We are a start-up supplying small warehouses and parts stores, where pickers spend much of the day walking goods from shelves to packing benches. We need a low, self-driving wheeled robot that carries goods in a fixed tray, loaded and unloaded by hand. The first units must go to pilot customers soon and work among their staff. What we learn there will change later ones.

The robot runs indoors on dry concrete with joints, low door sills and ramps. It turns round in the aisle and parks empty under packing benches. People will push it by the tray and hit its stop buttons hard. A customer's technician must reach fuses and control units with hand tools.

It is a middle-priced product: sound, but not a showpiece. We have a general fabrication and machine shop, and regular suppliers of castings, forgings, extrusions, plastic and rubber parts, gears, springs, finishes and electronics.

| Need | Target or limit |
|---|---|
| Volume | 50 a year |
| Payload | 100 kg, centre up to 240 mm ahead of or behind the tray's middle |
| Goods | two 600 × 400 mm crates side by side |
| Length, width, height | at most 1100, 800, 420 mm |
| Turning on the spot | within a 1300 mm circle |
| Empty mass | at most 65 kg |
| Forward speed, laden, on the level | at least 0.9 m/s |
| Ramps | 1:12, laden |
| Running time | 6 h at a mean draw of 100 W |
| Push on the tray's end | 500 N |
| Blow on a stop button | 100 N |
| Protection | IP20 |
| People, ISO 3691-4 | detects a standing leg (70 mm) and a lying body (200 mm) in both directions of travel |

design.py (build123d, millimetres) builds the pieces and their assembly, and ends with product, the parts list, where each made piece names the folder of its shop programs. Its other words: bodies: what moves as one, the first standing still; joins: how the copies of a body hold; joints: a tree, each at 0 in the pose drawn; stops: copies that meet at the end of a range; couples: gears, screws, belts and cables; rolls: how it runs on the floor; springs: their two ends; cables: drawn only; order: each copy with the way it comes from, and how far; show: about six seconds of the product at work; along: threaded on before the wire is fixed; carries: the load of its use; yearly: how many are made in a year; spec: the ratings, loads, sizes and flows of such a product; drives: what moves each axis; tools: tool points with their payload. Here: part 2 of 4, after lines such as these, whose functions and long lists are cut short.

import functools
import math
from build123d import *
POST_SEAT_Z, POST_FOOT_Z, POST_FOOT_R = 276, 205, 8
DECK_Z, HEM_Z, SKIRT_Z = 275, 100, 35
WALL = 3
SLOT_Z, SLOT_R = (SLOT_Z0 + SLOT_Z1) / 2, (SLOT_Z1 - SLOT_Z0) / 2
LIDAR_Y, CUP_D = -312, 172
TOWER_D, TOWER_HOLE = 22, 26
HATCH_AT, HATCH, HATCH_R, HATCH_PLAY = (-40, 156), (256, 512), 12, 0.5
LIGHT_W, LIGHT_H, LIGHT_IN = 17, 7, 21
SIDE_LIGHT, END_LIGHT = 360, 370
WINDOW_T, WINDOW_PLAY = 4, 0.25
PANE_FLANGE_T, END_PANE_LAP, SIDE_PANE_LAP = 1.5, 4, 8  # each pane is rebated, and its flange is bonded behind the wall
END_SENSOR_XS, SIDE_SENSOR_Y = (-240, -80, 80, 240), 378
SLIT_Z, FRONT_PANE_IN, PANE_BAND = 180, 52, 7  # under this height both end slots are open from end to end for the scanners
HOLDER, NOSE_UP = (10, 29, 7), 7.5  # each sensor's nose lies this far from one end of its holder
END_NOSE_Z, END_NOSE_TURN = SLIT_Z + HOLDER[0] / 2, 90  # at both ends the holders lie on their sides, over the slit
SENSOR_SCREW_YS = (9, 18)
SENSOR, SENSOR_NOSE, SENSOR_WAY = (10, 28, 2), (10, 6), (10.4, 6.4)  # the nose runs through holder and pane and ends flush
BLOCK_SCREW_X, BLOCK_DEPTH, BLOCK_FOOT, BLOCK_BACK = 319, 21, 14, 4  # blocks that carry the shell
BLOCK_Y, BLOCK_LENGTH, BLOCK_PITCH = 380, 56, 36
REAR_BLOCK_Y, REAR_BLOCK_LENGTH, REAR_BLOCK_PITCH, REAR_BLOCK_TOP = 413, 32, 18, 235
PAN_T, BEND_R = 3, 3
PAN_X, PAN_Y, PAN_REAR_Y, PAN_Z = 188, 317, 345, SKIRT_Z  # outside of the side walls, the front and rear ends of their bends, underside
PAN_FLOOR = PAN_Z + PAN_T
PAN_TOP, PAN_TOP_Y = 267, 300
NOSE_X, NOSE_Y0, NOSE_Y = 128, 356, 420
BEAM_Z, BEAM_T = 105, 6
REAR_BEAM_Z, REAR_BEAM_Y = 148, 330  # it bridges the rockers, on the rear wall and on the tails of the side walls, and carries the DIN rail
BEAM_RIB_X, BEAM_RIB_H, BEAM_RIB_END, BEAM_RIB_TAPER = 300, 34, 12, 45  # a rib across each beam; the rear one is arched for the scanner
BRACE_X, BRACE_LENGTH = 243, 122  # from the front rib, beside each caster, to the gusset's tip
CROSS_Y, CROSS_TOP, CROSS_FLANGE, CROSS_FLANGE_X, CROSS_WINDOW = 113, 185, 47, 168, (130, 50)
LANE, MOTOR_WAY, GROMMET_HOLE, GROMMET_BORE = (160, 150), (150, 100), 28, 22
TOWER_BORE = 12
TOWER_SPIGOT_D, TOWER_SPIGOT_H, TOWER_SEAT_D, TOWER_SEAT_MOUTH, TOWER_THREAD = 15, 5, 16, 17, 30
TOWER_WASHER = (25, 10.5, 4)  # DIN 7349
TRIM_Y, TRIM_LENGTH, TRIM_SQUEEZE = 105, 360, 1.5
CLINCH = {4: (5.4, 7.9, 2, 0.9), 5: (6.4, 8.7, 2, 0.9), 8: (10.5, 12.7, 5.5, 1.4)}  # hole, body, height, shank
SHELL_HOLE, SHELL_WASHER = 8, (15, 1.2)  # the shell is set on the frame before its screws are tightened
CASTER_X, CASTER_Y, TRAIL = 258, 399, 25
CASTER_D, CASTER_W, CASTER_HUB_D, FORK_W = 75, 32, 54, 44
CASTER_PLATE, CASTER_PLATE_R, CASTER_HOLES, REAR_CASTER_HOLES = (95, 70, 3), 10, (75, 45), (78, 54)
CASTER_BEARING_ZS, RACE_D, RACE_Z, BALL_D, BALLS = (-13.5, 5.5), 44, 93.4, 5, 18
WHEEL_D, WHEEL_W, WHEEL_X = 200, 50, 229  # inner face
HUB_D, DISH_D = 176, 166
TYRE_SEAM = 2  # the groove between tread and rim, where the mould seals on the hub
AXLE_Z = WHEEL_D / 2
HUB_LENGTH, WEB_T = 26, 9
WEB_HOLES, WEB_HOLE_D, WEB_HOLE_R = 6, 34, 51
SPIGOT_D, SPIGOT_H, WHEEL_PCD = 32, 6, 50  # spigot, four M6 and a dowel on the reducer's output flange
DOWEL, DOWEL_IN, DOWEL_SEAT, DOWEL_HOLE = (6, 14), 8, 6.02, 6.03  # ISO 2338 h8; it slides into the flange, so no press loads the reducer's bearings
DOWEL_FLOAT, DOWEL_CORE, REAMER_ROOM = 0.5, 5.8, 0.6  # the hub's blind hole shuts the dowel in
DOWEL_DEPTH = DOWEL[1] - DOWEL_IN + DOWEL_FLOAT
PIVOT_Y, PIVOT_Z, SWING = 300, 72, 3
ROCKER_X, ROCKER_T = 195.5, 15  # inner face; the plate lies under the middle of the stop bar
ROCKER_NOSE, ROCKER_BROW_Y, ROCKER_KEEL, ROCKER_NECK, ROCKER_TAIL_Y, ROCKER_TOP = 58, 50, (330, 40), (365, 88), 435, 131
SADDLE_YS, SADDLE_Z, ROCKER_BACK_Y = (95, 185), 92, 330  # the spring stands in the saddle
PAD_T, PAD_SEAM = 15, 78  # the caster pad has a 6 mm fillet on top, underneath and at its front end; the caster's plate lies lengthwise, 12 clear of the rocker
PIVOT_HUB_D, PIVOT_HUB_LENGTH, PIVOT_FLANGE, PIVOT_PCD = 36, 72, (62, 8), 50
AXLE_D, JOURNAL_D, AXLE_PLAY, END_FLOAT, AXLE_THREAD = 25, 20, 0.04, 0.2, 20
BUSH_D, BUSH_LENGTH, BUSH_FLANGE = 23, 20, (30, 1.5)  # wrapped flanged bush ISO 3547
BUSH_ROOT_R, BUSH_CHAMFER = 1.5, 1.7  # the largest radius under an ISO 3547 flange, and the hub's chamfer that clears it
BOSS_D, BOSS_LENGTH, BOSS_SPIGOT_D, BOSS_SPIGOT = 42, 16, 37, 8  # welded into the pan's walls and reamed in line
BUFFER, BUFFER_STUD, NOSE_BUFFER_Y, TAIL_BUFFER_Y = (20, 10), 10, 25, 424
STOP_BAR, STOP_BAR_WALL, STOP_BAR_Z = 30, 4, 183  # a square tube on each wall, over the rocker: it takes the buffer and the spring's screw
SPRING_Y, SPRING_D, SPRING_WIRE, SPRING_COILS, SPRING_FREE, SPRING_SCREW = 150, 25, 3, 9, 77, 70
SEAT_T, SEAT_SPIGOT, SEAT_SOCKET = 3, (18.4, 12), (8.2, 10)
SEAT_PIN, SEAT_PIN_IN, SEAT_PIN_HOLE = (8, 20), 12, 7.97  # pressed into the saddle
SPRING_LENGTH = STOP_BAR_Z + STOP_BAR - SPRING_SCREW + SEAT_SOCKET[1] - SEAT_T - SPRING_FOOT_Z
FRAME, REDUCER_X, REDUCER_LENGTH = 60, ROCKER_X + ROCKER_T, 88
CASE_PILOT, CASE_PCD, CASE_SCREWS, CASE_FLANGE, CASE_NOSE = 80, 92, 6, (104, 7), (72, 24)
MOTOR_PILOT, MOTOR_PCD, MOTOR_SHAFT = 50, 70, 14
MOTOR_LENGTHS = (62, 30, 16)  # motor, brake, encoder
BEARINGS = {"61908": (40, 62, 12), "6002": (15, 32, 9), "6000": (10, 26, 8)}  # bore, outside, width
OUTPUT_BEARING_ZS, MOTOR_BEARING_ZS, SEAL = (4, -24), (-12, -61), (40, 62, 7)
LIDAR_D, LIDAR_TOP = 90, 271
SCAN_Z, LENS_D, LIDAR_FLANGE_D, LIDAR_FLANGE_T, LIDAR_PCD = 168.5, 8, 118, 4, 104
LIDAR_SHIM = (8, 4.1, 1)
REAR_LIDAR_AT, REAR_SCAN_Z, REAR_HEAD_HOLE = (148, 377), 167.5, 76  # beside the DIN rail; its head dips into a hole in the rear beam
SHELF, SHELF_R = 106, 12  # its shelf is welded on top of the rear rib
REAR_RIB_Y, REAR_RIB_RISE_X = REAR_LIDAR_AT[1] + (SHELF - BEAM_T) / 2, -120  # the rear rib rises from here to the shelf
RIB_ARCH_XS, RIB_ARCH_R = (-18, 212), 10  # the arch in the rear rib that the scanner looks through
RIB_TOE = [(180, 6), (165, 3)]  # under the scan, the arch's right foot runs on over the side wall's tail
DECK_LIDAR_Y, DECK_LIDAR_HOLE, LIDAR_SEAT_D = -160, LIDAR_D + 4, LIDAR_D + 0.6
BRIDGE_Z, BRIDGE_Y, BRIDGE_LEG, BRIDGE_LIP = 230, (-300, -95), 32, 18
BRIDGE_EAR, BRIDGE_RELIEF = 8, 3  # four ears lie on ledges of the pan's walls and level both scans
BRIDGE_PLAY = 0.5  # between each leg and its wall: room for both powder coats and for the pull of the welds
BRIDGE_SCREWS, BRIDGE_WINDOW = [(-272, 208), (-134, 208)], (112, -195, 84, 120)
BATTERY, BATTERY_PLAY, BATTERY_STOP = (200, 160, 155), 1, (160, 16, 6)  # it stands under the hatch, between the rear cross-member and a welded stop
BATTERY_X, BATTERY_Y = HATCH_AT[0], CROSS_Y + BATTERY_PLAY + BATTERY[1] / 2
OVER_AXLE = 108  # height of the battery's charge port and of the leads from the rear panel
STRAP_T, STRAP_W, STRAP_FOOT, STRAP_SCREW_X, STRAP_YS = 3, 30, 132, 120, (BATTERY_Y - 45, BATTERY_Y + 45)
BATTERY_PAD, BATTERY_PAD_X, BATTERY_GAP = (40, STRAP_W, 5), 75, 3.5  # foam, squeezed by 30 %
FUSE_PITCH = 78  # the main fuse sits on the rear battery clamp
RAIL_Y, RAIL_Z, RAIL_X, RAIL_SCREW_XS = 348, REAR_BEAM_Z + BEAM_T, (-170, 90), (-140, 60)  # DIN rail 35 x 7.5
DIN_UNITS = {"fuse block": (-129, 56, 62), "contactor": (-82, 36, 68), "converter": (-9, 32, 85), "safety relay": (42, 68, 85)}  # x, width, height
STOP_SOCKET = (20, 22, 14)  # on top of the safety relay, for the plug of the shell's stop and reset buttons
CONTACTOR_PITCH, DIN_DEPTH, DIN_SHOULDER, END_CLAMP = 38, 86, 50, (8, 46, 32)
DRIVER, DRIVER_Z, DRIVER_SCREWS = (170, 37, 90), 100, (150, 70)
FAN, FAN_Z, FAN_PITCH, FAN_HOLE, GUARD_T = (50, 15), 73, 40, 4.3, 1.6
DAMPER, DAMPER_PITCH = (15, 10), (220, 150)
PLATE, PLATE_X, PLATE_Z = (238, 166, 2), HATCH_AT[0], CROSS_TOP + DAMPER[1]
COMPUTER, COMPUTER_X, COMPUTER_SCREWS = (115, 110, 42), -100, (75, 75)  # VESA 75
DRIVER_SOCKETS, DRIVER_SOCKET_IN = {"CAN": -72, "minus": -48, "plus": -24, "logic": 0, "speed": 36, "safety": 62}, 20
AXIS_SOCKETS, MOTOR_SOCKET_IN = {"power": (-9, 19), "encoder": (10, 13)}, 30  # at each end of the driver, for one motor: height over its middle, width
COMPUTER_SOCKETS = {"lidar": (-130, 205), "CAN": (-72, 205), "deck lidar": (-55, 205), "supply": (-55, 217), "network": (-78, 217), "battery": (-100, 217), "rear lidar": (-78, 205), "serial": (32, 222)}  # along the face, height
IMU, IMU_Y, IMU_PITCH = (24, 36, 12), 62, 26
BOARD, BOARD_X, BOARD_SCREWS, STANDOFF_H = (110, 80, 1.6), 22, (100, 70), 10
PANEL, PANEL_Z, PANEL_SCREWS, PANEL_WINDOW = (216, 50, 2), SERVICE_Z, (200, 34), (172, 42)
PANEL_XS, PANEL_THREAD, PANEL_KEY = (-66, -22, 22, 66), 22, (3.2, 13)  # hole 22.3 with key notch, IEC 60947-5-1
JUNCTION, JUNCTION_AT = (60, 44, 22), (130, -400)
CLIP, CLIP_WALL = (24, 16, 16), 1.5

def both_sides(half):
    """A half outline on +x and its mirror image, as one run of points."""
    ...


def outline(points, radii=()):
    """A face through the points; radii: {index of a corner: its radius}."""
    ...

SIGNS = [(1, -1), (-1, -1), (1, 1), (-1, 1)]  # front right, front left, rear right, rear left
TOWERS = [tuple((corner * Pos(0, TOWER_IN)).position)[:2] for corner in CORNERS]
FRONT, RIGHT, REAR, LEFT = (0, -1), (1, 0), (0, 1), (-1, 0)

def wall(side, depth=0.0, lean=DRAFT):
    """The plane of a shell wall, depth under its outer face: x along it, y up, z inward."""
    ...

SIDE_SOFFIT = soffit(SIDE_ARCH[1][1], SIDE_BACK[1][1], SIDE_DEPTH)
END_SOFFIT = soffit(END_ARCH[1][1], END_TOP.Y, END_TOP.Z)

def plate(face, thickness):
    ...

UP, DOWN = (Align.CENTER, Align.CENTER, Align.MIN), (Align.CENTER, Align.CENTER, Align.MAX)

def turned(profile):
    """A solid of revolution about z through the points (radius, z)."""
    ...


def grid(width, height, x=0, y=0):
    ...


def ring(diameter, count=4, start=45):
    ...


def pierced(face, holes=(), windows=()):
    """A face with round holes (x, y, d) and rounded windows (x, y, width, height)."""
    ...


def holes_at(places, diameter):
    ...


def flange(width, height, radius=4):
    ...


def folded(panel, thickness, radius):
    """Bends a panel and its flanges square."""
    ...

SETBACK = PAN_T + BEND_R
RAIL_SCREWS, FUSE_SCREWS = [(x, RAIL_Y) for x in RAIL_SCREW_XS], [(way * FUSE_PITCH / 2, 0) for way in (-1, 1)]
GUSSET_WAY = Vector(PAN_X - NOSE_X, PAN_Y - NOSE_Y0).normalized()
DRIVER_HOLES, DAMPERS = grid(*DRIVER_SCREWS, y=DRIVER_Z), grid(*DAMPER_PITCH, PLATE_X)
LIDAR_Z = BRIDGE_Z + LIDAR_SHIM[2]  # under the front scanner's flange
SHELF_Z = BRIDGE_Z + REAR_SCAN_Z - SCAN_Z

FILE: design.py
def make_rear_rib():
    """It runs on unbroken over the scanner's arch, and carries the shelf."""
    top, arch, (left, right) = SHELF_Z - BEAM_T - RAIL_Z, SLIT_Z - RAIL_Z, RIB_ARCH_XS
    under = [(-BEAM_RIB_X, 0), (left, 0), (left, arch), (right, arch), (right, RIB_TOE[0][1]), *RIB_TOE, (RIB_TOE[1][0], 0), (BEAM_RIB_X, 0)]
    over = [(BEAM_RIB_X, BEAM_RIB_END), *[(REAR_LIDAR_AT[0] + way * SHELF / 2, top) for way in (1, -1)], (REAR_RIB_RISE_X, BEAM_RIB_H),
            (BEAM_RIB_TAPER - BEAM_RIB_X, BEAM_RIB_H), (-BEAM_RIB_X, BEAM_RIB_END)]
    return plate(outline(under + over, {**dict.fromkeys((2, 3, 4), RIB_ARCH_R), **dict.fromkeys((9, 10, 14), 4), 12: 20, 13: 20}), BEAM_T)


def lidar_shelf_blank():
    return pierced(rounded(SHELF, SHELF, SHELF_R), [(0, 0, LIDAR_SEAT_D)])


def make_lidar_shelf():
    return plate(pierced(lidar_shelf_blank(), holes_at(ring(LIDAR_PCD), 4)), BEAM_T)


def make_beam_brace():
    """x runs from the rib; the cut corner clears the rib's weld."""
    points = [(0, BEAM_T), (BEAM_T, 0), (BRACE_LENGTH, 0), (BRACE_LENGTH, BEAM_RIB_END), (BEAM_RIB_TAPER, BEAM_RIB_H), (0, BEAM_RIB_H)]
    return plate(outline(points, {3: 4, 4: 20}), BEAM_T)


BUFFER_X = ROCKER_X + ROCKER_T / 2  # the plane of the buffers and the spring
STOP_BAR_PITCH = SPRING_Y - NOSE_BUFFER_Y
STOP_BAR_LENGTH = STOP_BAR_PITCH + STOP_BAR


def make_stop_bar():
    """M6 in the lower wall for the buffer, M8 through both walls for the spring's screw."""
    with BuildPart() as bar:
        with BuildSketch(Plane.YZ):
            Rectangle(STOP_BAR, STOP_BAR)
            Rectangle(STOP_BAR - 2 * STOP_BAR_WALL, STOP_BAR - 2 * STOP_BAR_WALL, mode=Mode.SUBTRACT)
        extrude(amount=STOP_BAR_LENGTH / 2, both=True)
        with Locations(Location((-STOP_BAR_PITCH / 2, 0, -STOP_BAR / 2), (180, 0, 0))):
            Hole(3, STOP_BAR_WALL + 1)
        with Locations((STOP_BAR_PITCH / 2, 0, STOP_BAR / 2)):
            Hole(4)
    return bar.part


TOWER_LENGTH, REAR_TOWER_LENGTH = (POST_SEAT_Z - z - BEAM_T for z in (BEAM_Z, REAR_BEAM_Z))
TOWER_END = [(TOWER_SPIGOT_D / 2 - 0.6, TOWER_SPIGOT_H), (TOWER_SPIGOT_D / 2 - 0.1, TOWER_SPIGOT_H - 0.5), (TOWER_SPIGOT_D / 2 - 0.1, 0), (TOWER_D / 2 - 0.4, 0), (TOWER_D / 2, -0.4)]


def tower(length):
    """A flat foot on the beam and a spigot in the post."""
    return turned([(TOWER_BORE / 2, 0), (TOWER_D / 2 - 0.4, 0), (TOWER_D / 2, 0.4), *[(r, length + z) for r, z in reversed(TOWER_END)], (TOWER_BORE / 2, length + TOWER_SPIGOT_H)])


def make_corner_tower():
    return tower(TOWER_LENGTH)


def make_rear_tower():
    return tower(REAR_TOWER_LENGTH)


LIDAR_AXES = [(0, LIDAR_Y), (0, DECK_LIDAR_Y)]
LIDAR_SCREWS = [(x, axis_y + y) for _, axis_y in LIDAR_AXES for x, y in ring(LIDAR_PCD)]


def bridge_panel():
    x, (front, rear), lobe = PAN_X - PAN_T - BRIDGE_PLAY - SETBACK, BRIDGE_Y, LIDAR_FLANGE_D / 2 + 4
    ear_rear, ear_x, notch_x = rear - SETBACK - 4, PAN_X + 2, x - 2
    leg_front, leg_rear = front + BRIDGE_EAR + BRIDGE_RELIEF, ear_rear - BRIDGE_EAR - BRIDGE_RELIEF
    half = [(lobe - 15, LIDAR_Y - lobe), (lobe + 45, front), (ear_x, front), (ear_x, front + BRIDGE_EAR), (notch_x, front + BRIDGE_EAR), (notch_x, leg_front), (x, leg_front),
            (x, leg_rear), (notch_x, leg_rear), (notch_x, ear_rear - BRIDGE_EAR), (ear_x, ear_rear - BRIDGE_EAR), (ear_x, ear_rear), (x - 6, ear_rear), (x - 6, rear - SETBACK)]
    windows = [(way * BRIDGE_WINDOW[0], *BRIDGE_WINDOW[1:]) for way in (1, -1)]
    top = pierced(outline(both_sides(half), dict.fromkeys((0, 1, -2, -1), 20)), holes_at(LIDAR_AXES, LIDAR_SEAT_D) + holes_at(LIDAR_SCREWS, CLINCH[4][0]), windows)
    middle, width = (leg_front + leg_rear) / 2, leg_rear - leg_front
    legs = [((way * x, middle), (way, 0), width, -1, (pierced(flange(width, BRIDGE_LEG - SETBACK), [(way * (middle - y), BRIDGE_Z - SETBACK - z, CLINCH[4][0]) for y, z in BRIDGE_SCREWS]), [])) for way in (1, -1)]
    return top, [((0, rear - SETBACK), REAR, 2 * x - 12, -1, (flange(2 * x - 12, BRIDGE_LIP - SETBACK), [])), *legs]


def make_lidar_bridge():
    return folded(bridge_panel(), PAN_T, BEND_R)

def strap_panel():
    """A hat over the battery; screwed down on its feet, it presses two foam pads on the lid."""
    setback, inner = 2 * STRAP_T, BATTERY[0] / 2 + BATTERY_PLAY
    foot = pierced(flange(STRAP_W, STRAP_FOOT - inner - setback), [(0, STRAP_SCREW_X - inner - setback, 6)])
    height = BATTERY[2] + BATTERY_GAP - STRAP_T - setback
    leg = (outline(both_sides([(STRAP_W / 2, 0), (STRAP_W / 2, height)])), [((0, height), (0, 1), STRAP_W, 1, (foot, []))])
    x = inner - STRAP_T
    return outline(both_sides([(x, -STRAP_W / 2), (x, STRAP_W / 2)])), [((way * x, 0), (way, 0), STRAP_W, -1, leg) for way in (1, -1)]


def make_battery_clamp():
    hat = folded(strap_panel(), STRAP_T, STRAP_T)
    with BuildPart() as clamp:
        add(hat)
        with Locations(*[(x, y, STRAP_T) for x, y in FUSE_SCREWS]):
            Hole(2, STRAP_T)
    return clamp.part


def rounded(width, height, radius):
    return outline(both_sides([(width / 2, -height / 2), (width / 2, height / 2)]), dict.fromkeys(range(4), radius))


def make_battery_stop():
    return plate(rounded(*BATTERY_STOP[:2], 3), BATTERY_STOP[2])


def make_battery_pad():
    return plate(rounded(*BATTERY_PAD[:2], 2), BATTERY_PAD[2])


COMPUTER_HOLES, BOARD_HOLES = grid(*COMPUTER_SCREWS, COMPUTER_X), grid(*BOARD_SCREWS, BOARD_X)
IMU_THREADS = [(0, way * IMU_PITCH / 2) for way in (-1, 1)]
IMU_HOLES = [(x, IMU_Y + y) for x, y in IMU_THREADS]


def make_electronics_plate():
    holes = holes_at(DAMPERS + COMPUTER_HOLES + IMU_HOLES, 4.5) + holes_at(BOARD_HOLES, 4.2)
    return plate(pierced(Pos(PLATE_X, 0) * rounded(*PLATE[:2], 8), holes, [(BOARD_X, 0, 70, 44), (COMPUTER_X, 0, 50, 50)]), PLATE[2])


def make_rear_panel():
    with BuildPart() as panel:
        with BuildSketch():
            add(pierced(rounded(*PANEL[:2], 4), holes_at(grid(*PANEL_SCREWS), 4.5) + [(x, 0, PANEL_THREAD + 0.3) for x in PANEL_XS]))
            # the notch keeps the main switch from turning
            with Locations((PANEL_XS[0], 0)):
                Rectangle(*PANEL_KEY, align=(Align.CENTER, Align.MIN), mode=Mode.SUBTRACT)
        extrude(amount=PANEL[2])
    return panel.part


def make_input_board():
    return plate(pierced(rounded(*BOARD[:2], 3), holes_at(grid(*BOARD_SCREWS), 3.2)), BOARD[2])


# ---------------------------------------------------------------- rockers and wheels
LEAD_IN = 0.4
ROCKER_SEATS = [(0, AXLE_Z, CASE_PILOT), (PIVOT_Y, PIVOT_Z, PIVOT_HUB_D)]
CASE_HOLES, PIVOT_HOLES = ring(CASE_PCD, CASE_SCREWS, 0), ring(PIVOT_PCD)
ROCKER_THREADS = [*[(x, AXLE_Z + y) for x, y in CASE_HOLES], *[(PIVOT_Y + x, PIVOT_Z + y) for x, y in PIVOT_HOLES]]
SADDLE_HOLE, TAIL_HOLE = (Location((*p, ROCKER_T / 2), (-90, 0, 0)) for p in ((SPRING_Y, SADDLE_Z), (TAIL_BUFFER_Y, ROCKER_TOP)))  # in the upper edge


def rocker_outline():
    """x runs rearward from the wheel's axis, y up from the floor."""
    top, bottom = AXLE_Z + ROCKER_NOSE, AXLE_Z - ROCKER_NOSE
    under = [(-ROCKER_NOSE, bottom), ROCKER_KEEL, ROCKER_NECK, (ROCKER_TAIL_Y, ROCKER_NECK[1])]
    over = [(ROCKER_TAIL_Y, ROCKER_TOP), (ROCKER_BACK_Y, ROCKER_TOP), *[(y, SADDLE_Z) for y in reversed(SADDLE_YS)], (ROCKER_BROW_Y, top), (-ROCKER_NOSE, top)]
    return outline(under + over, enumerate((50, 40, 30, 8, 1, 100, 60, 40, 20, 50)))


def make_rocker():
    """One plate serves both sides, so its seats have a lead-in on each face."""
    with BuildPart() as rocker:
        extrude(rocker_outline(), amount=ROCKER_T)
        for x, y, diameter in ROCKER_SEATS:
            with Locations(Pos(x, y, ROCKER_T), Location((x, y, 0), (180, 0, 0))):
                CounterSinkHole(diameter / 2, diameter / 2 + LEAD_IN, ROCKER_T, 90)
        with Locations(*[(x, y, ROCKER_T) for x, y in ROCKER_THREADS]):
            Hole(2.5)
        with Locations(SADDLE_HOLE):
            CounterSinkHole(SEAT_PIN_HOLE / 2, SEAT_PIN[0] / 2 + LEAD_IN, SEAT_PIN_IN + 2, 90)
        with Locations(TAIL_HOLE):
            Hole(3, BUFFER_STUD + 4)
    return rocker.part


PAD_THREADS = grid(*reversed(REAR_CASTER_HOLES))


def caster_pad_blank():
    """About the swivel axis; its edge on -x is welded to the rocker. It ends with the caster's plate, clear of the rear skirt and of the tower bolt's way."""
    root, x, y = REDUCER_X - CASTER_X, CASTER_PLATE[1] / 2, CASTER_PLATE[0] / 2
    return outline([(root, -y), (x, -y), (x, y), (3 - x, y), (root, PAD_SEAM - y)], dict.fromkeys((1, 2, 3), CASTER_PLATE_R))


def make_caster_pad():
    return plate(pierced(caster_pad_blank(), holes_at(PAD_THREADS, 8)), PAD_T)


def make_traction_spring():
    return tube(SPRING_D, SPRING_D - 2 * SPRING_WIRE, SPRING_LENGTH)


SEAT_LENGTH = SEAT_T + SEAT_SPIGOT[1]
SEAT_PROFILE = [(SEAT_SPIGOT[0] / 2 - 1, SEAT_LENGTH), (SEAT_SPIGOT[0] / 2, SEAT_LENGTH - 2), (SEAT_SPIGOT[0] / 2, SEAT_T), (SPRING_D / 2, SEAT_T)]


def make_spring_seat():
    """The spigot centres the spring; the socket in its back takes the rocker's pin or the tip of the screw."""
    socket, depth = SEAT_SOCKET[0] / 2, SEAT_SOCKET[1]
    return turned([(0, SEAT_LENGTH), *SEAT_PROFILE, (SPRING_D / 2, 0), (socket + LEAD_IN, 0), (socket, LEAD_IN), (socket, depth), (0, depth)])


PIVOT_SPIGOT = [(PIVOT_HUB_D / 2 - 0.01 - LEAD_IN, 0), (PIVOT_HUB_D / 2 - 0.01, LEAD_IN), (PIVOT_HUB_D / 2 - 0.01, ROCKER_T), (PIVOT_FLANGE[0] / 2, ROCKER_T)]
PIVOT_BARREL = [(PIVOT_HUB_D / 2 - LEAD_IN, PIVOT_HUB_LENGTH), (PIVOT_HUB_D / 2, PIVOT_HUB_LENGTH - LEAD_IN), (PIVOT_HUB_D / 2, ROCKER_T + PIVOT_FLANGE[1]), (PIVOT_FLANGE[0] / 2, ROCKER_T + PIVOT_FLANGE[1])]


def make_pivot_hub():
    """z runs outward from the rocker's inner face; the outer bush lies in the plane of wheel and caster."""
    bore = BUSH_D / 2
    with BuildPart() as hub:
        add(turned([(bore, BUSH_CHAMFER), (bore + BUSH_CHAMFER, 0), *PIVOT_SPIGOT, *reversed(PIVOT_BARREL), (bore + BUSH_CHAMFER, PIVOT_HUB_LENGTH), (bore, PIVOT_HUB_LENGTH - BUSH_CHAMFER)]))
        with Locations(*[(x, y, ROCKER_T + PIVOT_FLANGE[1]) for x, y in PIVOT_HOLES]):
            Hole(2.75, PIVOT_FLANGE[1])
    return hub.part


AXLE_SHOULDER = ROCKER_X - BUSH_FLANGE[1]
AXLE_END = ROCKER_X + PIVOT_HUB_LENGTH + BUSH_FLANGE[1] + END_FLOAT


def axle_end(stock=0.0):
    """(radius, z) from an end inward; stock: what the lathe leaves on the journal's radius for the grinder."""
    journal, body = ((diameter - AXLE_PLAY) / 2 for diameter in (JOURNAL_D, AXLE_D))
    return [(journal - 0.8, AXLE_END), (journal + stock, AXLE_END - 0.8 - stock), (journal + stock, AXLE_SHOULDER), (body - LEAD_IN, AXLE_SHOULDER), (body, AXLE_SHOULDER - LEAD_IN)]


def make_pivot_axle():
    half = [(0, AXLE_END), *axle_end()]
    with BuildPart() as axle:
        add(turned([*[(r, -z) for r, z in half], *reversed(half)]))
        with Locations(Pos(0, 0, AXLE_END), Location((0, 0, -AXLE_END), (180, 0, 0))):
            Hole(5, AXLE_THREAD + 4)
    return axle.part


BOSS_PROFILE = [(BOSS_SPIGOT_D / 2 - LEAD_IN, BOSS_SPIGOT), (BOSS_SPIGOT_D / 2, BOSS_SPIGOT - LEAD_IN), (BOSS_SPIGOT_D / 2, 0), (BOSS_D / 2, 0), (BOSS_D / 2, -BOSS_LENGTH)]
BOSS_SCREW = Location((0, BOSS_D / 2, -BOSS_LENGTH / 2), (-90, 0, 0))


def make_axle_boss():
    """z runs outward from the wall's inner face; y is up."""
    with BuildPart() as boss:
        add(turned([(AXLE_D / 2, BOSS_SPIGOT), *BOSS_PROFILE, (AXLE_D / 2, -BOSS_LENGTH)]))
        with Locations(BOSS_SCREW):
            Hole(4, BOSS_D / 2)
    return boss.part


def tube(outside, bore, length):
    return turned([(bore / 2, 0), (outside / 2, 0), (outside / 2, length), (bore / 2, length)])


WHEEL_HOLES, WHEEL_DOWEL = ring(WHEEL_PCD), (WHEEL_PCD / 2, 0)


def make_wheel_hub():
    seat = HUB_LENGTH - WEB_T
    with BuildPart() as hub:
        add(turned([(SPIGOT_D / 2 + LEAD_IN, seat), (DISH_D / 2, seat), (DISH_D / 2, 0), (HUB_D / 2, 0), (HUB_D / 2, WHEEL_W), (DISH_D / 2 + 0.5, WHEEL_W),
                    (DISH_D / 2, WHEEL_W - 0.5), (DISH_D / 2, HUB_LENGTH), (SPIGOT_D / 2, HUB_LENGTH), (SPIGOT_D / 2, seat + LEAD_IN)]))
        with BuildSketch():
            with PolarLocations(WEB_HOLE_R, WEB_HOLES):
                Circle(WEB_HOLE_D / 2)
            with Locations(*WHEEL_HOLES):
                Circle(3.3)
        extrude(amount=HUB_LENGTH, mode=Mode.SUBTRACT)
        with Locations(Location((*WHEEL_DOWEL, seat), (180, 0, 0))):
            Hole(DOWEL_CORE / 2, DOWEL_DEPTH)
            CounterSinkHole(DOWEL_HOLE / 2, DOWEL[0] / 2 + LEAD_IN, DOWEL_DEPTH - REAMER_ROOM, 90)
    return hub.part


def make_tyre():
    with BuildPart() as tyre:
        Cylinder(WHEEL_D / 2, WHEEL_W, align=UP)
        fillet(tyre.edges().filter_by(GeomType.CIRCLE), 2)
        Cylinder(HUB_D / 2, WHEEL_W, align=UP, mode=Mode.SUBTRACT)
        chamfer(tyre.edges(Select.LAST).filter_by(GeomType.CIRCLE), TYRE_SEAM)
    return tyre.part


# ---------------------------------------------------------------- bought: gearmotors, z outward along the axle
OUTPUT_FACE = WHEEL_X + HUB_LENGTH - WEB_T - REDUCER_X
OUTPUT_FLANGE = (63, 11)
HUB_SCREW = Location((4, 11.5, -75), (0, 90, 0))
SOCKET_ZS = (-40, -77, -100)  # motor, brake, encoder


def make_ball_bearing(name):
    bore, outside, width = BEARINGS[name]
    inner, outer, race = bore / 2 + 0.02, outside / 2, (outside - bore) / 7
    face = [(inner, 0), (inner + race, 0), (inner + race, 0.4), (outer - race, 0.4), (outer - race, 0), (outer, 0)]
    return turned([*face, *[(r, width - z) for r, z in reversed(face)]])


def bearing_seats(name, zs):
    _, outside, width = BEARINGS[name]
    with BuildPart(mode=Mode.PRIVATE) as seats:
        with Locations(*[(0, 0, z) for z in zs]):
            Cylinder(outside / 2, width, align=UP)
    return seats.part


def make_shaft_seal():
    bore, outside, width = SEAL
    return turned([(bore / 2 + 0.02, 0), (bore / 2 + 1.5, 0), (bore / 2 + 1.5, width - 2), (outside / 2 - 1.5, width - 2), (outside / 2 - 1.5, 0), (outside / 2, 0), (outside / 2, width), (bore / 2 + 0.02, width)])


def make_reducer_case():
    """z = 0 on the rocker's outer face; the nose holds the outer one of the output bearings and reaches into the wheel with its seal."""
    pilot, (flange_d, flange_t), (nose_d, nose) = CASE_PILOT / 2 - 0.01, CASE_FLANGE, CASE_NOSE
    with BuildPart() as case:
        add(turned([(0, 26 - REDUCER_LENGTH), (FRAME / 2, 26 - REDUCER_LENGTH), (FRAME / 2, -28), (34, -28), (34, -10), (pilot - 0.5, -10), (pilot, -9.5), (pilot, 0),
                    (flange_d / 2, 0), (flange_d / 2, flange_t), (nose_d / 2, flange_t), (nose_d / 2, nose), (0, nose)]))
        with BuildSketch(Plane.XY.offset(-REDUCER_LENGTH)):
            RectangleRounded(FRAME, FRAME, 7)
        extrude(amount=26)
        add(bearing_seats("61908", OUTPUT_BEARING_ZS), mode=Mode.SUBTRACT)
        with Locations((0, 0, nose)):
            Cylinder(SEAL[1] / 2, SEAL[2], align=DOWN, mode=Mode.SUBTRACT)
        add(turned([(0, nose), (28, nose), (28, -24.9), (24, -24.9), (24, -53), (15.03, -53), (15.03, -66), (19, -66), (19, -84), (MOTOR_PILOT / 2, -84), (MOTOR_PILOT / 2, -REDUCER_LENGTH), (0, -REDUCER_LENGTH)]), mode=Mode.SUBTRACT)
        with Locations(*[(x, y, flange_t) for x, y in CASE_HOLES]):
            Hole(2.75, flange_t)
        with Locations(*[Location((x, y, -REDUCER_LENGTH), (180, 0, 0)) for x, y in ring(MOTOR_PCD)]):
            Hole(2.5, 12)
        with Locations(HUB_SCREW):
            Cylinder(4, FRAME, align=UP, mode=Mode.SUBTRACT)
    return case.part


def make_reducer_output():
    shaft, spigot, back, end = SEAL[0] / 2, SPIGOT_D / 2 - 0.01, OUTPUT_FACE - OUTPUT_FLANGE[1], OUTPUT_FACE + SPIGOT_H
    with BuildPart() as output:
        add(turned([(0, -30), (5.3, -30), (5.3, -42), (23, -42), (23, -25), (shaft, -25), (shaft, back), (OUTPUT_FLANGE[0] / 2, back), (OUTPUT_FLANGE[0] / 2, OUTPUT_FACE),
                    (spigot, OUTPUT_FACE), (spigot, end - 0.5), (spigot - 0.5, end), (12, end), (12, -15), (0, -15)]))
        with Locations(*[(x, y, OUTPUT_FACE) for x, y in WHEEL_HOLES]):
            Hole(3, OUTPUT_FLANGE[1])
        with Locations((*WHEEL_DOWEL, OUTPUT_FACE)):
            Hole(DOWEL_SEAT / 2, DOWEL_IN)
    return output.part


def make_reducer_input():
    """Sun pinion and the slit hub that clamps the motor's shaft."""
    with BuildPart() as sun:
        add(turned([(0, -30.5), (5, -30.5), (5, -53.5), (15, -53.5), (15, -67), (18, -67), (18, -83), (MOTOR_SHAFT / 2, -83), (MOTOR_SHAFT / 2, -57), (0, -57)]))
        with Locations((0, 0, -83)):
            Box(1.5, 20, 16, align=(Align.CENTER, Align.MIN, Align.MIN), mode=Mode.SUBTRACT)
        with Locations(HUB_SCREW):
            Cylinder(3.8, 15, align=UP, mode=Mode.SUBTRACT)
            Cylinder(2.25, 4, align=DOWN, mode=Mode.SUBTRACT)
            Cylinder(2, 20, align=DOWN, mode=Mode.SUBTRACT)
    return sun.part


def make_hub_plug():
    """It shuts the reducer's access hole to the hub screw; z = 0 on the case."""
    return turned([(0, -5), (3.6, -5), (4.2, -4), (4.2, 0), (5, 0), (5, 1), (0, 1)])


def socket_block(z):
    """A keyed socket on the side of the motor."""
    with BuildPart(mode=Mode.PRIVATE) as socket:
        with Locations((-FRAME / 2 - 4, 0, z)):
            Box(16, 16, 12)
        with Locations((-FRAME / 2 - 12, 0, z)):
            Box(8, 10, 8, mode=Mode.SUBTRACT)
    return socket.part


def make_motor_stator():
    length = MOTOR_LENGTHS[0]
    with BuildPart() as stator:
        with BuildSketch():
            RectangleRounded(FRAME, FRAME, 4)
            with Locations(*ring(MOTOR_PCD)):
                Circle(2.75, mode=Mode.SUBTRACT)
        extrude(amount=-8)
        with BuildSketch(Plane.XY.offset(-8)):
            Rectangle(FRAME, FRAME)
            with Locations(*ring(MOTOR_PCD + 10)):
                Circle(10.5, mode=Mode.SUBTRACT)
        extrude(amount=8 - length)
        Cylinder(MOTOR_PILOT / 2 - 0.01, 3, align=UP)
        add(socket_block(SOCKET_ZS[0]))
        add(turned([(0, 3), (8, 3), (8, -13.9), (17, -13.9), (17, -52.1), (6, -52.1), (6, -length), (0, -length)]), mode=Mode.SUBTRACT)
        add([bearing_seats(name, [z]) for name, z in zip(("6002", "6000"), MOTOR_BEARING_ZS)], mode=Mode.SUBTRACT)
    return stator.part


def make_motor_rotor():
    return turned([(0, 30), (6.5, 30), (7, 29.5), (7, -2), (7.5, -2), (7.5, -14), (16.5, -14), (16.5, -52), (5, -52), (5, -66), (22, -66), (22, -69), (5, -69), (5, -99), (0, -99)])


def make_motor_brake():
    top, bottom = -MOTOR_LENGTHS[0], -sum(MOTOR_LENGTHS[:2])
    with BuildPart() as brake:
        add(turned([(23, top), (29, top), (29, bottom), (6, bottom), (6, -69.2), (23, -69.2)]))
        add(socket_block(SOCKET_ZS[1]))
        # housing of the hand release, with the seat for its Bowden cable
        with Locations((FRAME / 2 + 4, 0, SOCKET_ZS[1])):
            Box(16, 24, 16)
        with Locations(Location((FRAME / 2 + 12, 0, SOCKET_ZS[1]), (0, 90, 0))):
            Hole(3, 6)
    return brake.part


def make_motor_encoder():
    top, bottom = -sum(MOTOR_LENGTHS[:2]), -sum(MOTOR_LENGTHS)
    with BuildPart() as encoder:
        add(turned([(6, top), (29, top), (29, bottom + 2), (27, bottom), (0, bottom), (0, -100), (6, -100)]))
        add(socket_block(SOCKET_ZS[2]))
    return encoder.part


def make_bush():
    """z = 0 under the flange."""
    outside, bore, (flange_d, flange_t) = BUSH_D / 2 + 0.02, JOURNAL_D / 2, BUSH_FLANGE
    with BuildPart() as bush:
        add(turned([(bore, flange_t - LEAD_IN), (bore + LEAD_IN, flange_t), (flange_d / 2, flange_t), (flange_d / 2, 0), (outside, 0), (outside, LEAD_IN - BUSH_LENGTH), (outside - LEAD_IN, -BUSH_LENGTH), (bore, -BUSH_LENGTH)]))
        fillet(bush.edges().filter_by(GeomType.CIRCLE).filter_by_position(Axis.Z, -0.1, 0.1).sort_by(SortBy.RADIUS)[0], BUSH_ROOT_R)
    return bush.part


def make_buffer():
    return turned([(0, -BUFFER_STUD), (3, -BUFFER_STUD), (3, 0), (BUFFER[0] / 2, 0), (BUFFER[0] / 2, BUFFER[1]), (0, BUFFER[1])])


# ---------------------------------------------------------------- bought: casters, about the swivel axis with z = 0 on the floor
CASTER_AXLE = Location((0, -TRAIL, CASTER_D / 2), (0, 90, 0))


def make_caster_plate():
    under = BEAM_Z - CASTER_PLATE[2]
    with BuildPart() as top:
        with BuildSketch(Plane.XY.offset(under)):
            RectangleRounded(*CASTER_PLATE[:2], CASTER_PLATE_R)
            for inner, outer in zip(grid(*CASTER_HOLES), grid(*REAR_CASTER_HOLES)):
                SlotCenterPoint((Vector(inner) + Vector(outer)) / 2, outer, 9, mode=Mode.SUBTRACT)
        extrude(amount=CASTER_PLATE[2])
        add(turned([(0, under), (29, under), (27, 96), (6, 96), (6, 86.9), (12, 86.9), (10, 83), (0, 83)]))
    return top.part


def make_caster_fork():
    front, axle_z = -TRAIL - 9, CASTER_D / 2
    with BuildPart() as fork:
        for width, high, mode in ((FORK_W, 90, Mode.ADD), (FORK_W - 6, 87, Mode.SUBTRACT)):
            with BuildSketch():
                with Locations((0, -14)):
                    RectangleRounded(width, width + 50, width / 2 - 12)
            extrude(amount=high, mode=mode)
        with BuildSketch(Plane.YZ):
            add(outline([(front, 90), (front, 23), (-10, 23), (34, 80), (34, 90)], {1: 8, 2: 18}))
        extrude(amount=FORK_W, both=True, mode=Mode.INTERSECT)
        add(turned([(0, 87), (25, 87), (29, 90), (29, 95.9), (0, 95.9)]))
        Cylinder(6.05, 96, align=UP, mode=Mode.SUBTRACT)
        with Locations((0, 0, RACE_Z - BALL_D / 2)):
            add(tube(RACE_D + BALL_D + 1.2, RACE_D - BALL_D - 1.2, BALL_D), mode=Mode.SUBTRACT)
        # axle bolt with its head and nut
        with Locations(Location((0, -TRAIL, axle_z), (0, 90, 0))):
            Cylinder(5, FORK_W + 10)
        for way in (1, -1):
            with BuildSketch(Plane((way * FORK_W / 2, -TRAIL, axle_z), z_dir=(way, 0, 0))):
                Circle(7) if way > 0 else RegularPolygon(7, 6, major_radius=False)
            extrude(amount=6.5)
    return fork.part


def make_caster_hub():
    half = [(5.05, 18.8), (9, 18.8), (10, 15), (17, 15), (18, 12.5), (22, 12.5), (23, 15.5), (CASTER_HUB_D / 2, 15.5), (CASTER_HUB_D / 2, 4), (CASTER_HUB_D / 2 + 3, 4)]
    with BuildPart() as hub:
        add(turned([*half, *[(r, -z) for r, z in reversed(half)]]))
        add(bearing_seats("6000", CASTER_BEARING_ZS), mode=Mode.SUBTRACT)
    return hub.part


def make_swivel_race():
    with BuildPart() as race:
        with Locations((0, 0, -0.4)):
            add(tube(RACE_D + BALL_D + 1, RACE_D - BALL_D - 1, 0.8))
        with PolarLocations(RACE_D / 2, BALLS):
            Sphere(BALL_D / 2, rotation=(90, 0, 0))
    return race.part


def make_caster_tread():
    side, radius = CASTER_W / 2, CASTER_D / 2
    with BuildPart() as tread:
        with BuildSketch(Plane.XZ) as section:
            with BuildLine():
                Polyline((radius - 3, side), (CASTER_HUB_D / 2, side), (CASTER_HUB_D / 2, -side), (radius - 3, -side))
                ThreePointArc((radius - 3, -side), (radius, 0), (radius - 3, side))
            make_face()
            fillet(section.vertices().group_by(Axis.X)[-1], 4)
            with Locations((CASTER_HUB_D / 2, 0)):
                Rectangle(6, 8, mode=Mode.SUBTRACT)
        revolve(axis=Axis.Z)
    return tread.part


# ---------------------------------------------------------------- bought: sensors and electrics
LIDAR_NECK = SCAN_Z + 20 - LIDAR_Z
LIDAR_SOCKET_Z = 206


def make_lidar_base():
    radius, top = LIDAR_D / 2, LIDAR_TOP - LIDAR_Z
    with BuildPart() as base:
        add(turned([(0, top), (radius - 1.5, top), (radius, top - 1.5), (radius, LIDAR_FLANGE_T), (LIDAR_FLANGE_D / 2, LIDAR_FLANGE_T), (LIDAR_FLANGE_D / 2, 0), (radius, 0), (radius, LIDAR_NECK + 4),
                    (radius - 4, LIDAR_NECK), (10.05, LIDAR_NECK), (10.05, LIDAR_NECK + 19.9), (15, LIDAR_NECK + 19.9), (15, LIDAR_NECK + 24.1), (0, LIDAR_NECK + 24.1)]))
        with Locations(*[(x, y, LIDAR_FLANGE_T) for x, y in ring(LIDAR_PCD)]):
            Hole(2.25, LIDAR_FLANGE_T)
        with Locations((0, radius, LIDAR_SOCKET_Z - LIDAR_Z)):
            Box(32, 12, 12, mode=Mode.SUBTRACT)
    return base.part


def make_lidar_head():
    with BuildPart() as head:
        add(turned([(0, LIDAR_NECK + 24), (14.5, LIDAR_NECK + 24), (14.5, LIDAR_NECK + 20), (10, LIDAR_NECK + 20), (10, LIDAR_NECK - 1), (36, LIDAR_NECK - 1), (36, LIDAR_NECK - 30), (32, LIDAR_NECK - 34), (0, LIDAR_NECK - 34)]))
        with Locations(Location((0, -36, SCAN_Z - LIDAR_Z), (90, 0, 0))):
            Cylinder(LENS_D / 2, 10, mode=Mode.SUBTRACT)
    return head.part


def make_range_sensor():
    with BuildPart() as sensor:
        with Locations((0, HOLDER[1] / 2 - NOSE_UP)):
            Box(*SENSOR, align=UP)
        with BuildSketch():
            SlotOverall(*SENSOR_NOSE, rotation=90)
        extrude(amount=-HOLDER[2] - WINDOW_T)
        Box(SENSOR[0], 8, SENSOR[2] + 4, align=UP)
        with Locations(*[(0, y, SENSOR[2]) for y in SENSOR_SCREW_YS]):
            Hole(1.2, SENSOR[2])
    return sensor.part


def light_bar(length):
    with BuildPart() as bar:
        Box(length, LIGHT_W, LIGHT_H, align=UP)
        fillet(bar.edges().filter_by(Axis.X).group_by(Axis.Z)[-1], 3)
    return bar.part


def make_side_light():
    return light_bar(SIDE_LIGHT)


def make_end_light():
    return light_bar(END_LIGHT)


def make_stop_button():
    """z = 0 on the panel's face, z inward."""
    return turned([(0, -8), (9, -8), (11, -6.5), (11, -3), (9.5, -3), (9.5, 0), (8, 0), (8, 14), (7.5, 14), (7.5, 36), (0, 36)])


def make_reset_button():
    return turned([(0, -4), (7, -4), (7, -3), (9.5, -3), (9.5, 0), (8, 0), (8, 14), (7.5, 14), (7.5, 30), (0, 30)])


def panel_nut(thread, across, height):
    with BuildPart() as nut:
        with BuildSketch():
            RegularPolygon(across / 2, 6, major_radius=False)
            Circle(thread / 2, mode=Mode.SUBTRACT)
        extrude(amount=height)
    return nut.part


def make_button_nut():
    return panel_nut(16, 19, 3)


def make_panel_nut():
    return panel_nut(PANEL_THREAD, 26, 4)


def panel_socket(mouth):
    with BuildPart() as socket:
        add(turned([(0, -3), (13, -3), (14, -2), (14, 0), (PANEL_THREAD / 2, 0), (PANEL_THREAD / 2, 14), (10, 14), (10, 30), (0, 30)]))
        with BuildSketch(Plane.XY.offset(-3)):
            add(mouth)
        extrude(amount=14, mode=Mode.SUBTRACT)
    return socket.part


def make_charge_socket():
    return panel_socket(outline([(8, 6), (4, -8), (-4, -8), (-8, 6)], dict.fromkeys(range(4), 3)))


def make_network_socket():
    return panel_socket(outline(both_sides([(2, -6.5), (2, -4), (6, -4), (6, 4.5)])))


def make_release_knob():
    """Pulled and twisted, it stays out and holds both brakes open by their Bowden cables."""
    return turned([(0, -15), (11, -15), (13, -13), (13, -11), (5, -9), (5, -3), (13, -3), (14, -2), (14, 0), (PANEL_THREAD / 2, 0), (PANEL_THREAD / 2, 14), (10, 14), (10, 30), (0, 30)])


def make_main_switch():
    with BuildPart() as switch:
        with Locations((0, 0, PANEL[2])):
            Box(34, 34, 36, align=UP)
            Cylinder(PANEL_THREAD / 2, 9, align=DOWN)
            with Locations((0, (PANEL_KEY[1] - 0.3) / 2)):
                Box(PANEL_KEY[0] - 0.3, PANEL_KEY[1] - 0.3, PANEL[2] - 0.3, align=DOWN)
        Box(19, 6, 15, align=DOWN)
    return switch.part


BATTERY_POSTS, GAUGE_SOCKET = (55, -60), -30  # plus and minus; CAN


def make_battery():
    with BuildPart() as pack:
        Box(*BATTERY, align=UP)
        fillet(pack.edges().filter_by(Axis.Z), 8)
        with Locations(*[(x, 0, BATTERY[2]) for x in BATTERY_POSTS]):
            Cylinder(8, 8, align=UP)
        with Locations((GAUGE_SOCKET, 0, BATTERY[2])):
            Box(10, 14, 8, align=UP)
        with Locations((PANEL_XS[1] - BATTERY_X, BATTERY[1] / 2, OVER_AXLE - PAN_FLOOR)):
            Box(18, 10, 10)
    return pack.part


def make_main_fuse():
    with BuildPart() as holder:
        with BuildSketch():
            SlotOverall(FUSE_PITCH + 14, 24)
            with Locations(*FUSE_SCREWS):
                Circle(2.25, mode=Mode.SUBTRACT)
        extrude(amount=4)
        Box(60, 24, 24, align=UP)
    return holder.part


def make_din_rail():
    half = [(13.5, 0), (13.5, 6.5), (17.5, 6.5), (17.5, 7.5), (12.5, 7.5), (12.5, 1)]
    with BuildPart() as rail:
        with BuildSketch(Plane.YZ.offset(RAIL_X[0])):
            Polygon(*both_sides(half), align=None)
        extrude(amount=RAIL_X[1] - RAIL_X[0])
        with Locations(*[(x, 0, 1) for x in RAIL_SCREW_XS]):
            Hole(2.25)
    return rail.part


DIN_FOOT = [(17.6, 7.5), (17.6, 6.4), (16.9, 6.4), (18.5, 3)]


def make_end_clamp():
    width, depth, height = END_CLAMP
    with BuildPart() as clamp:
        with BuildSketch(Plane.YZ):
            Polygon(*both_sides([*DIN_FOOT, (depth / 2, 3), (depth / 2, height - 8), (depth / 2 - 8, height)]), align=None)
        extrude(amount=width / 2, both=True)
    return clamp.part

def din_unit(name):
    """A housing that snaps on the DIN rail, with its terminals on the two shoulders."""
    _, width, height = DIN_UNITS[name]
    half = [*DIN_FOOT, (DIN_DEPTH / 2, 3), (DIN_DEPTH / 2, DIN_SHOULDER), (21, DIN_SHOULDER), (21, height)]
    with BuildPart() as unit:
        with BuildSketch(Plane.YZ):
            Polygon(*both_sides(half), align=None)
        extrude(amount=width / 2, both=True)
        with Locations((0, 0, height)):
            Box(width - 8, 26, 2, mode=Mode.SUBTRACT)
    return unit.part


def make_fuse_block():
    return din_unit("fuse block")


def make_contactor():
    return din_unit("contactor")


def make_converter():
    return din_unit("converter")


def keyed_socket(middle, way, width):
    """The shroud of a keyed socket on a face that looks the given way."""
    with BuildPart(mode=Mode.PRIVATE) as shroud:
        with BuildSketch(Plane(middle, Vector(way).cross(Vector(0, 0, 1)), way)):
            RectangleRounded(width, 11, 1)
            Polygon(*both_sides([(width / 2 - 1.5, -4), (width / 2 - 1.5, 2.5), (width / 2 - 3, 4)]), align=None, mode=Mode.SUBTRACT)
        extrude(amount=5)
    return shroud.part


STOP_SOCKET_Z = DIN_UNITS["safety relay"][2] + STOP_SOCKET[2] / 2 - 1


def make_safety_relay():
    housing = din_unit("safety relay")
    with BuildPart() as relay:
        add(housing)
        with Locations((-STOP_SOCKET[0] / 2, 0, STOP_SOCKET_Z)):
            Box(*STOP_SOCKET)
        add(keyed_socket((0, 0, STOP_SOCKET_Z), RIGHT, STOP_SOCKET[1] - 2))
    return relay.part


def finned(size, screws, ribs, sockets):
    """A finned case on z = 0 with four M4 holes in its back and keyed sockets (middle, way out, width) on its sides."""
    with BuildPart() as case:
        Box(*size, align=UP)
        fillet(case.edges().filter_by(Axis.Z), 3)
        with Locations((0, 0, size[2])):
            with GridLocations((size[0] - 20) / (ribs - 1), 0, ribs, 1):
                Box(5, size[1], 12, mode=Mode.SUBTRACT)
        with Locations(*[Location((x, y, 0), (180, 0, 0)) for x, y in grid(*screws)]):
            Hole(2, 9)
        add([keyed_socket(*socket) for socket in sockets])
    return case.part


def make_motor_driver():
    top = [((x, DRIVER[2] / 2, DRIVER_SOCKET_IN), REAR, 13) for x in DRIVER_SOCKETS.values()]
    ends = [((way * DRIVER[0] / 2, y, MOTOR_SOCKET_IN), (way, 0), width) for way in (1, -1) for y, width in AXIS_SOCKETS.values()]
    return finned((DRIVER[0], DRIVER[2], DRIVER[1]), DRIVER_SCREWS, 16, top + ends)


def make_computer():
    sockets = []
    for name, (along_face, z) in COMPUTER_SOCKETS.items():
        way = {"supply": REAR, "network": REAR, "battery": REAR, "rear lidar": REAR, "serial": RIGHT}.get(name, FRONT)
        middle = (COMPUTER[0] / 2, along_face) if way == RIGHT else (along_face - COMPUTER_X, way[1] * COMPUTER[1] / 2)
        sockets.append(((*middle, z - PLATE_Z - PLATE[2]), way, 13))
    return finned(COMPUTER, COMPUTER_SCREWS, 11, sockets)


def make_antenna():
    return turned([(0, 0), (4.5, 0), (4.5, 12), (5, 12), (4, 34), (0, 36)])


def make_imu():
    with BuildPart() as imu:
        Box(*IMU, align=UP)
        chamfer(imu.edges().group_by(Axis.Z)[-1], 1.5)
        with Locations(*[Location((x, y, 0), (180, 0, 0)) for x, y in IMU_THREADS]):
            Hole(2, 9)
    return imu.part


def make_fan():
    with BuildPart() as fan:
        with BuildSketch():
            RectangleRounded(FAN[0], FAN[0], 4)
            Circle(FAN[0] / 2 - 2, mode=Mode.SUBTRACT)
            Circle(11)
            with PolarLocations(17, 7):
                Rectangle(14, 2, rotation=20)
            with GridLocations(FAN_PITCH, FAN_PITCH, 2, 2):
                Circle(FAN_HOLE / 2, mode=Mode.SUBTRACT)
        extrude(amount=FAN[1])
    return fan.part


def make_fan_guard():
    with BuildPart() as guard:
        with BuildSketch():
            for radius in (24, 17, 10):
                Circle(radius)
                Circle(radius - GUARD_T, mode=Mode.SUBTRACT)
            for angle in (45, -45):
                Rectangle(FAN_PITCH * math.sqrt(2), GUARD_T, rotation=angle)
            with GridLocations(FAN_PITCH, FAN_PITCH, 2, 2):
                Circle(FAN_HOLE / 2 + GUARD_T)
                Circle(FAN_HOLE / 2, mode=Mode.SUBTRACT)
        extrude(amount=GUARD_T)
    return guard.part


def make_cable_clip():
    """An adhesive base on z = 0 and a loop with a gate; the cables run along y."""
    with BuildPart() as clip:
        with BuildSketch(Plane.XZ):
            with Locations((0, CLIP[2] / 2)):
                Rectangle(CLIP[0], CLIP[2])
                RectangleRounded(CLIP[0] - 2 * CLIP_WALL, CLIP[2] - 2 * CLIP_WALL, 1.5, mode=Mode.SUBTRACT)
            with Locations((CLIP[0] / 2, CLIP[2] / 4)):
                Rectangle(4 * CLIP_WALL, 1, mode=Mode.SUBTRACT)
        extrude(amount=CLIP[1] / 2, both=True)
    return clip.part


def make_shell_junction():
    with BuildPart() as junction:
        Box(*JUNCTION, align=DOWN)
        fillet(junction.edges().filter_by(Axis.Z), 3)
        with Locations((0, 0, -JUNCTION[2])):
            Box(40, 14, 6, mode=Mode.SUBTRACT)
    return junction.part


def make_damper():
    """A rubber bobbin with an M4 stud below and an M4 thread above."""
    return turned([(0, -8), (2, -8), (2, 0), (DAMPER[0] / 2, 0), (DAMPER[0] / 2, DAMPER[1]), (2, DAMPER[1]), (2, 4), (0, 4)])


def make_grommet():
    bore, hole = GROMMET_BORE / 2, GROMMET_HOLE / 2
    return turned([(bore, -2), (hole + 1.5, -2), (hole + 1.5, 0), (hole, 0), (hole, PAN_T), (hole + 1.5, PAN_T), (hole, PAN_T + 2), (bore, PAN_T + 2)])


def make_edge_trim():
    crown = DECK_Z - WALL - PAN_TOP + TRIM_SQUEEZE
    with BuildPart() as trim:
        with BuildSketch(Plane.XZ):
            Polygon(*both_sides([(1.4, 0), (1.4, -10), (4, -10), (4, crown - 2), (2, crown)]), align=None)
        extrude(amount=TRIM_LENGTH / 2, both=True)
    return trim.part


# ---------------------------------------------------------------- bought: fasteners
def screw(profile, top, key):
    with BuildPart() as body:
        add(turned(profile))
        with BuildSketch(Plane.XY.offset(top)):
            RegularPolygon(key / 2, 6, major_radius=False)
        extrude(amount=-0.6 * key, mode=Mode.SUBTRACT)
    return body.part


def shank(d, length):
    return [(0, -length), (d / 2 - 0.4, -length), (d / 2, 0.4 - length)]


def make_cap_screw(d, length):
    head, key = {3: (5.5, 2.5), 4: (7, 3), 5: (8.5, 4), 6: (10, 5), 8: (13, 6), 10: (16, 8)}[d]
    return screw([*shank(d, length), (d / 2, 0), (head / 2, 0), (head / 2, 0.9 * d), (head / 2 - 0.1 * d, d), (0, d)], d, key)


def make_shell_screw():
    """A cap screw M5 x 16 with a captive washer; z = 0 under the washer."""
    washer, thickness = SHELL_WASHER
    return screw([*shank(5, 16 - thickness), (2.5, 0), (washer / 2, 0), (washer / 2, thickness), (4.25, thickness), (4.25, thickness + 4.5), (3.75, thickness + 5), (0, thickness + 5)], thickness + 5, 4)


def make_countersunk_screw(d, length):
    return screw([*shank(d, length), (d / 2, -0.62 * d), (1.12 * d, 0), (0, 0)], 0, d - 2)


def make_lid_screw():
    """Button head M4 x 8."""
    return screw([*shank(4, 8), (2, 0), (3.8, 0), (3.8, 0.3), (3.4, 0.9), (1.6, 2.2), (0, 2.2)], 2.2, 2.5)


def make_set_screw():
    """M8 x 10; z = 0 on its top face."""
    return screw([*shank(8, 10), (4, 0), (0, 0)], 0, 4)


def make_tapping_screw():
    return turned([(0, -6.5), (0.2, -6.5), (1.1, -4.7), (1.1, 0), (2.1, 0), (2.1, 1.1), (1.4, 1.8), (0, 1.8)])


def make_lock_nut():
    d, across, height, collar = 4, 7, 3.2, 5
    with BuildPart() as nut:
        add(panel_nut(d, across, height))
        add(turned([(d / 2, height), (0.47 * across, height), (0.4 * across, collar), (d / 2, collar)]))
    return nut.part


def make_clinch_nut(d):
    hole, body, height, length = CLINCH[d]
    return turned([(d / 2, -length), (hole / 2, -length), (hole / 2, 0), (body / 2, 0), (body / 2, height), (d / 2, height)])


def make_standoff():
    return tube(4.2, 3, STANDOFF_H)


def make_insert():
    return turned([(2.5, -8), (3, -8), (3, 0), (2.5, 0)])


def make_dowel(d, length):
    return turned([(0, 0), (0.4 * d, 0), (d / 2, d / 10), (d / 2, length - d / 10), (0.4 * d, length), (0, length)])


def make_spring_screw():
    """Hexagon screw M8, threaded to the head."""
    with BuildPart() as bolt:
        add(turned([*shank(8, SPRING_SCREW), (4, 0), (0, 0)]))
        with BuildSketch():
            RegularPolygon(6.5, 6, major_radius=False)
        extrude(amount=5.3)
    return bolt.part


def make_tower_washer():
    return tube(*TOWER_WASHER)


def make_lidar_shim():
    return tube(*LIDAR_SHIM)


# ---------------------------------------------------------------- places
def facing(point, way):
    """A place at a point whose z axis points the given way."""
    return Location(Plane(point, z_dir=way))


FLIP = Rot(180, 0, 0)
ENDS, SIDES = (FRONT, REAR), (RIGHT, LEFT)
HALF_TURN = [Location(), Rot(0, 0, 180)]  # right and left drive
AXLES = [turn * Location(Plane((0, 0, AXLE_Z), (0, 1, 0), (1, 0, 0))) for turn in HALF_TURN]
REDUCERS = [axle * Pos(0, 0, REDUCER_X) for axle in AXLES]
MOTORS = [reducer * Pos(0, 0, -REDUCER_LENGTH) * turn for reducer, turn in zip(REDUCERS, HALF_TURN)]  # sockets forward
WHEELS = [axle * Pos(0, 0, WHEEL_X) for axle in AXLES]
PIVOTS = [Location(Plane((0, PIVOT_Y, PIVOT_Z), (0, way, 0), (way, 0, 0))) for way in (1, -1)]  # z outward, y up
ROCKERS = [Location(Plane((x, 0, 0), (0, 1, 0), (1, 0, 0))) for x in (ROCKER_X, -REDUCER_X)]
PIVOT_HUBS = [pivot * Pos(0, 0, ROCKER_X) for pivot in PIVOTS]
BOSSES = [pivot * Pos(0, 0, PAN_X - PAN_T) for pivot in PIVOTS]
PADS = [Pos(CASTER_X, CASTER_Y, BEAM_Z), Pos(-CASTER_X, CASTER_Y, BEAM_Z + PAD_T) * Rot(0, 180, 0)]
CASTERS = [Pos(sx * CASTER_X, sy * CASTER_Y) * HALF_TURN[sy > 0] for sx, sy in SIGNS]
CASTER_PLATES = [caster * Rot(0, 0, 90 * (sy > 0)) for caster, (_, sy) in zip(CASTERS, SIGNS)]
CASTER_BOLTS = [top * Pos(*p) for top in CASTER_PLATES for p in grid(*(REAR_CASTER_HOLES if top.position.Y > 0 else CASTER_HOLES))]
SADDLES = [Pos(way * BUFFER_X, SPRING_Y, SADDLE_Z) for way in (1, -1)]
BUFFERS = [*[Pos(way * BUFFER_X, NOSE_BUFFER_Y, STOP_BAR_Z) * FLIP for way in (1, -1)], *[Pos(way * BUFFER_X, TAIL_BUFFER_Y, ROCKER_TOP) for way in (1, -1)]]
LIDARS = [Pos(0, LIDAR_Y, LIDAR_Z), Pos(0, DECK_LIDAR_Y, BRIDGE_Z + LIDAR_FLANGE_T) * FLIP, Pos(*REAR_LIDAR_AT, SHELF_Z + LIDAR_SHIM[2]) * HALF_TURN[1]]  # front, deck, rear
LIDAR_FLANGES = [LIDARS[0], Pos(0, DECK_LIDAR_Y, BRIDGE_Z), LIDARS[2]]  # their undersides
CROSSES = [turn * Location(Plane((0, -CROSS_Y, 0), (-1, 0, 0), (0, 1, 0))) for turn in HALF_TURN]
GUSSETS = [Location(Plane((sx * NOSE_X, sy * NOSE_Y0, 0), way, way.cross(Vector(0, 0, 1)))) * Pos(0, 0, -BEAM_T * (sx == sy)) for sx, sy in SIGNS[:2] for way in [Vector(sx * GUSSET_WAY.X, sy * GUSSET_WAY.Y)]]
BEAM_RIBS = [Pos(0, y + BEAM_T / 2, z + BEAM_T) * Rot(90, 0, 0) for y, z in ((-CASTER_Y, BEAM_Z), (REAR_RIB_Y, REAR_BEAM_Z))]
BRACES = [Location(Plane((way * BRACE_X - BEAM_T / 2, BEAM_T / 2 - CASTER_Y, BEAM_Z + BEAM_T), (0, 1, 0), (1, 0, 0))) for way in (1, -1)]
TOWER_FEET = [Pos(x, y, REAR_BEAM_Z if y > 0 else BEAM_Z) for x, y in TOWERS]  # under the beams
BLOCKS = [Pos(way * BLOCK_SCREW_X, y, z + BEAM_T) * HALF_TURN[way < 0] for y, z in ((-BLOCK_Y, BEAM_Z), (REAR_BLOCK_Y, REAR_BEAM_Z)) for way in (1, -1)]
BLOCK_BOLTS = [block * Pos(0, way * pitch / 2) * FLIP for block, pitch in zip(BLOCKS, (BLOCK_PITCH, BLOCK_PITCH, REAR_BLOCK_PITCH, REAR_BLOCK_PITCH)) for way in (1, -1)]
HATCH_SEAT = Pos(*HATCH_AT, DECK_Z - WALL)
SENSOR_WALLS = [(side, x) for side, xs in ((FRONT, END_SENSOR_XS), (LEFT, (-SIDE_SENSOR_Y, SIDE_SENSOR_Y)), (REAR, END_SENSOR_XS), (RIGHT, (-SIDE_SENSOR_Y, SIDE_SENSOR_Y))) for x in xs]
NOSES = [wall(side, WALL + PANE_FLANGE_T).location * Pos(x, END_NOSE_Z if side in ENDS else SLOT_Z) for side, x in SENSOR_WALLS]
HOLDERS = [nose * Rot(0, 0, math.copysign(END_NOSE_TURN, x) * (side in ENDS)) for nose, (side, x) in zip(NOSES, SENSOR_WALLS)]
SENSORS = [holder * Pos(0, 0, HOLDER[2]) for holder in HOLDERS]
PANES = {side: wall(side, WALL + PANE_FLANGE_T - WINDOW_T).location for side in (*ENDS, *SIDES)}
END_LIGHTS = [wall(end, WALL).location * END_SOFFIT.location for end in ENDS]
SIDE_LIGHTS = [wall(side, WALL).location * SIDE_SOFFIT.location for side in SIDES]
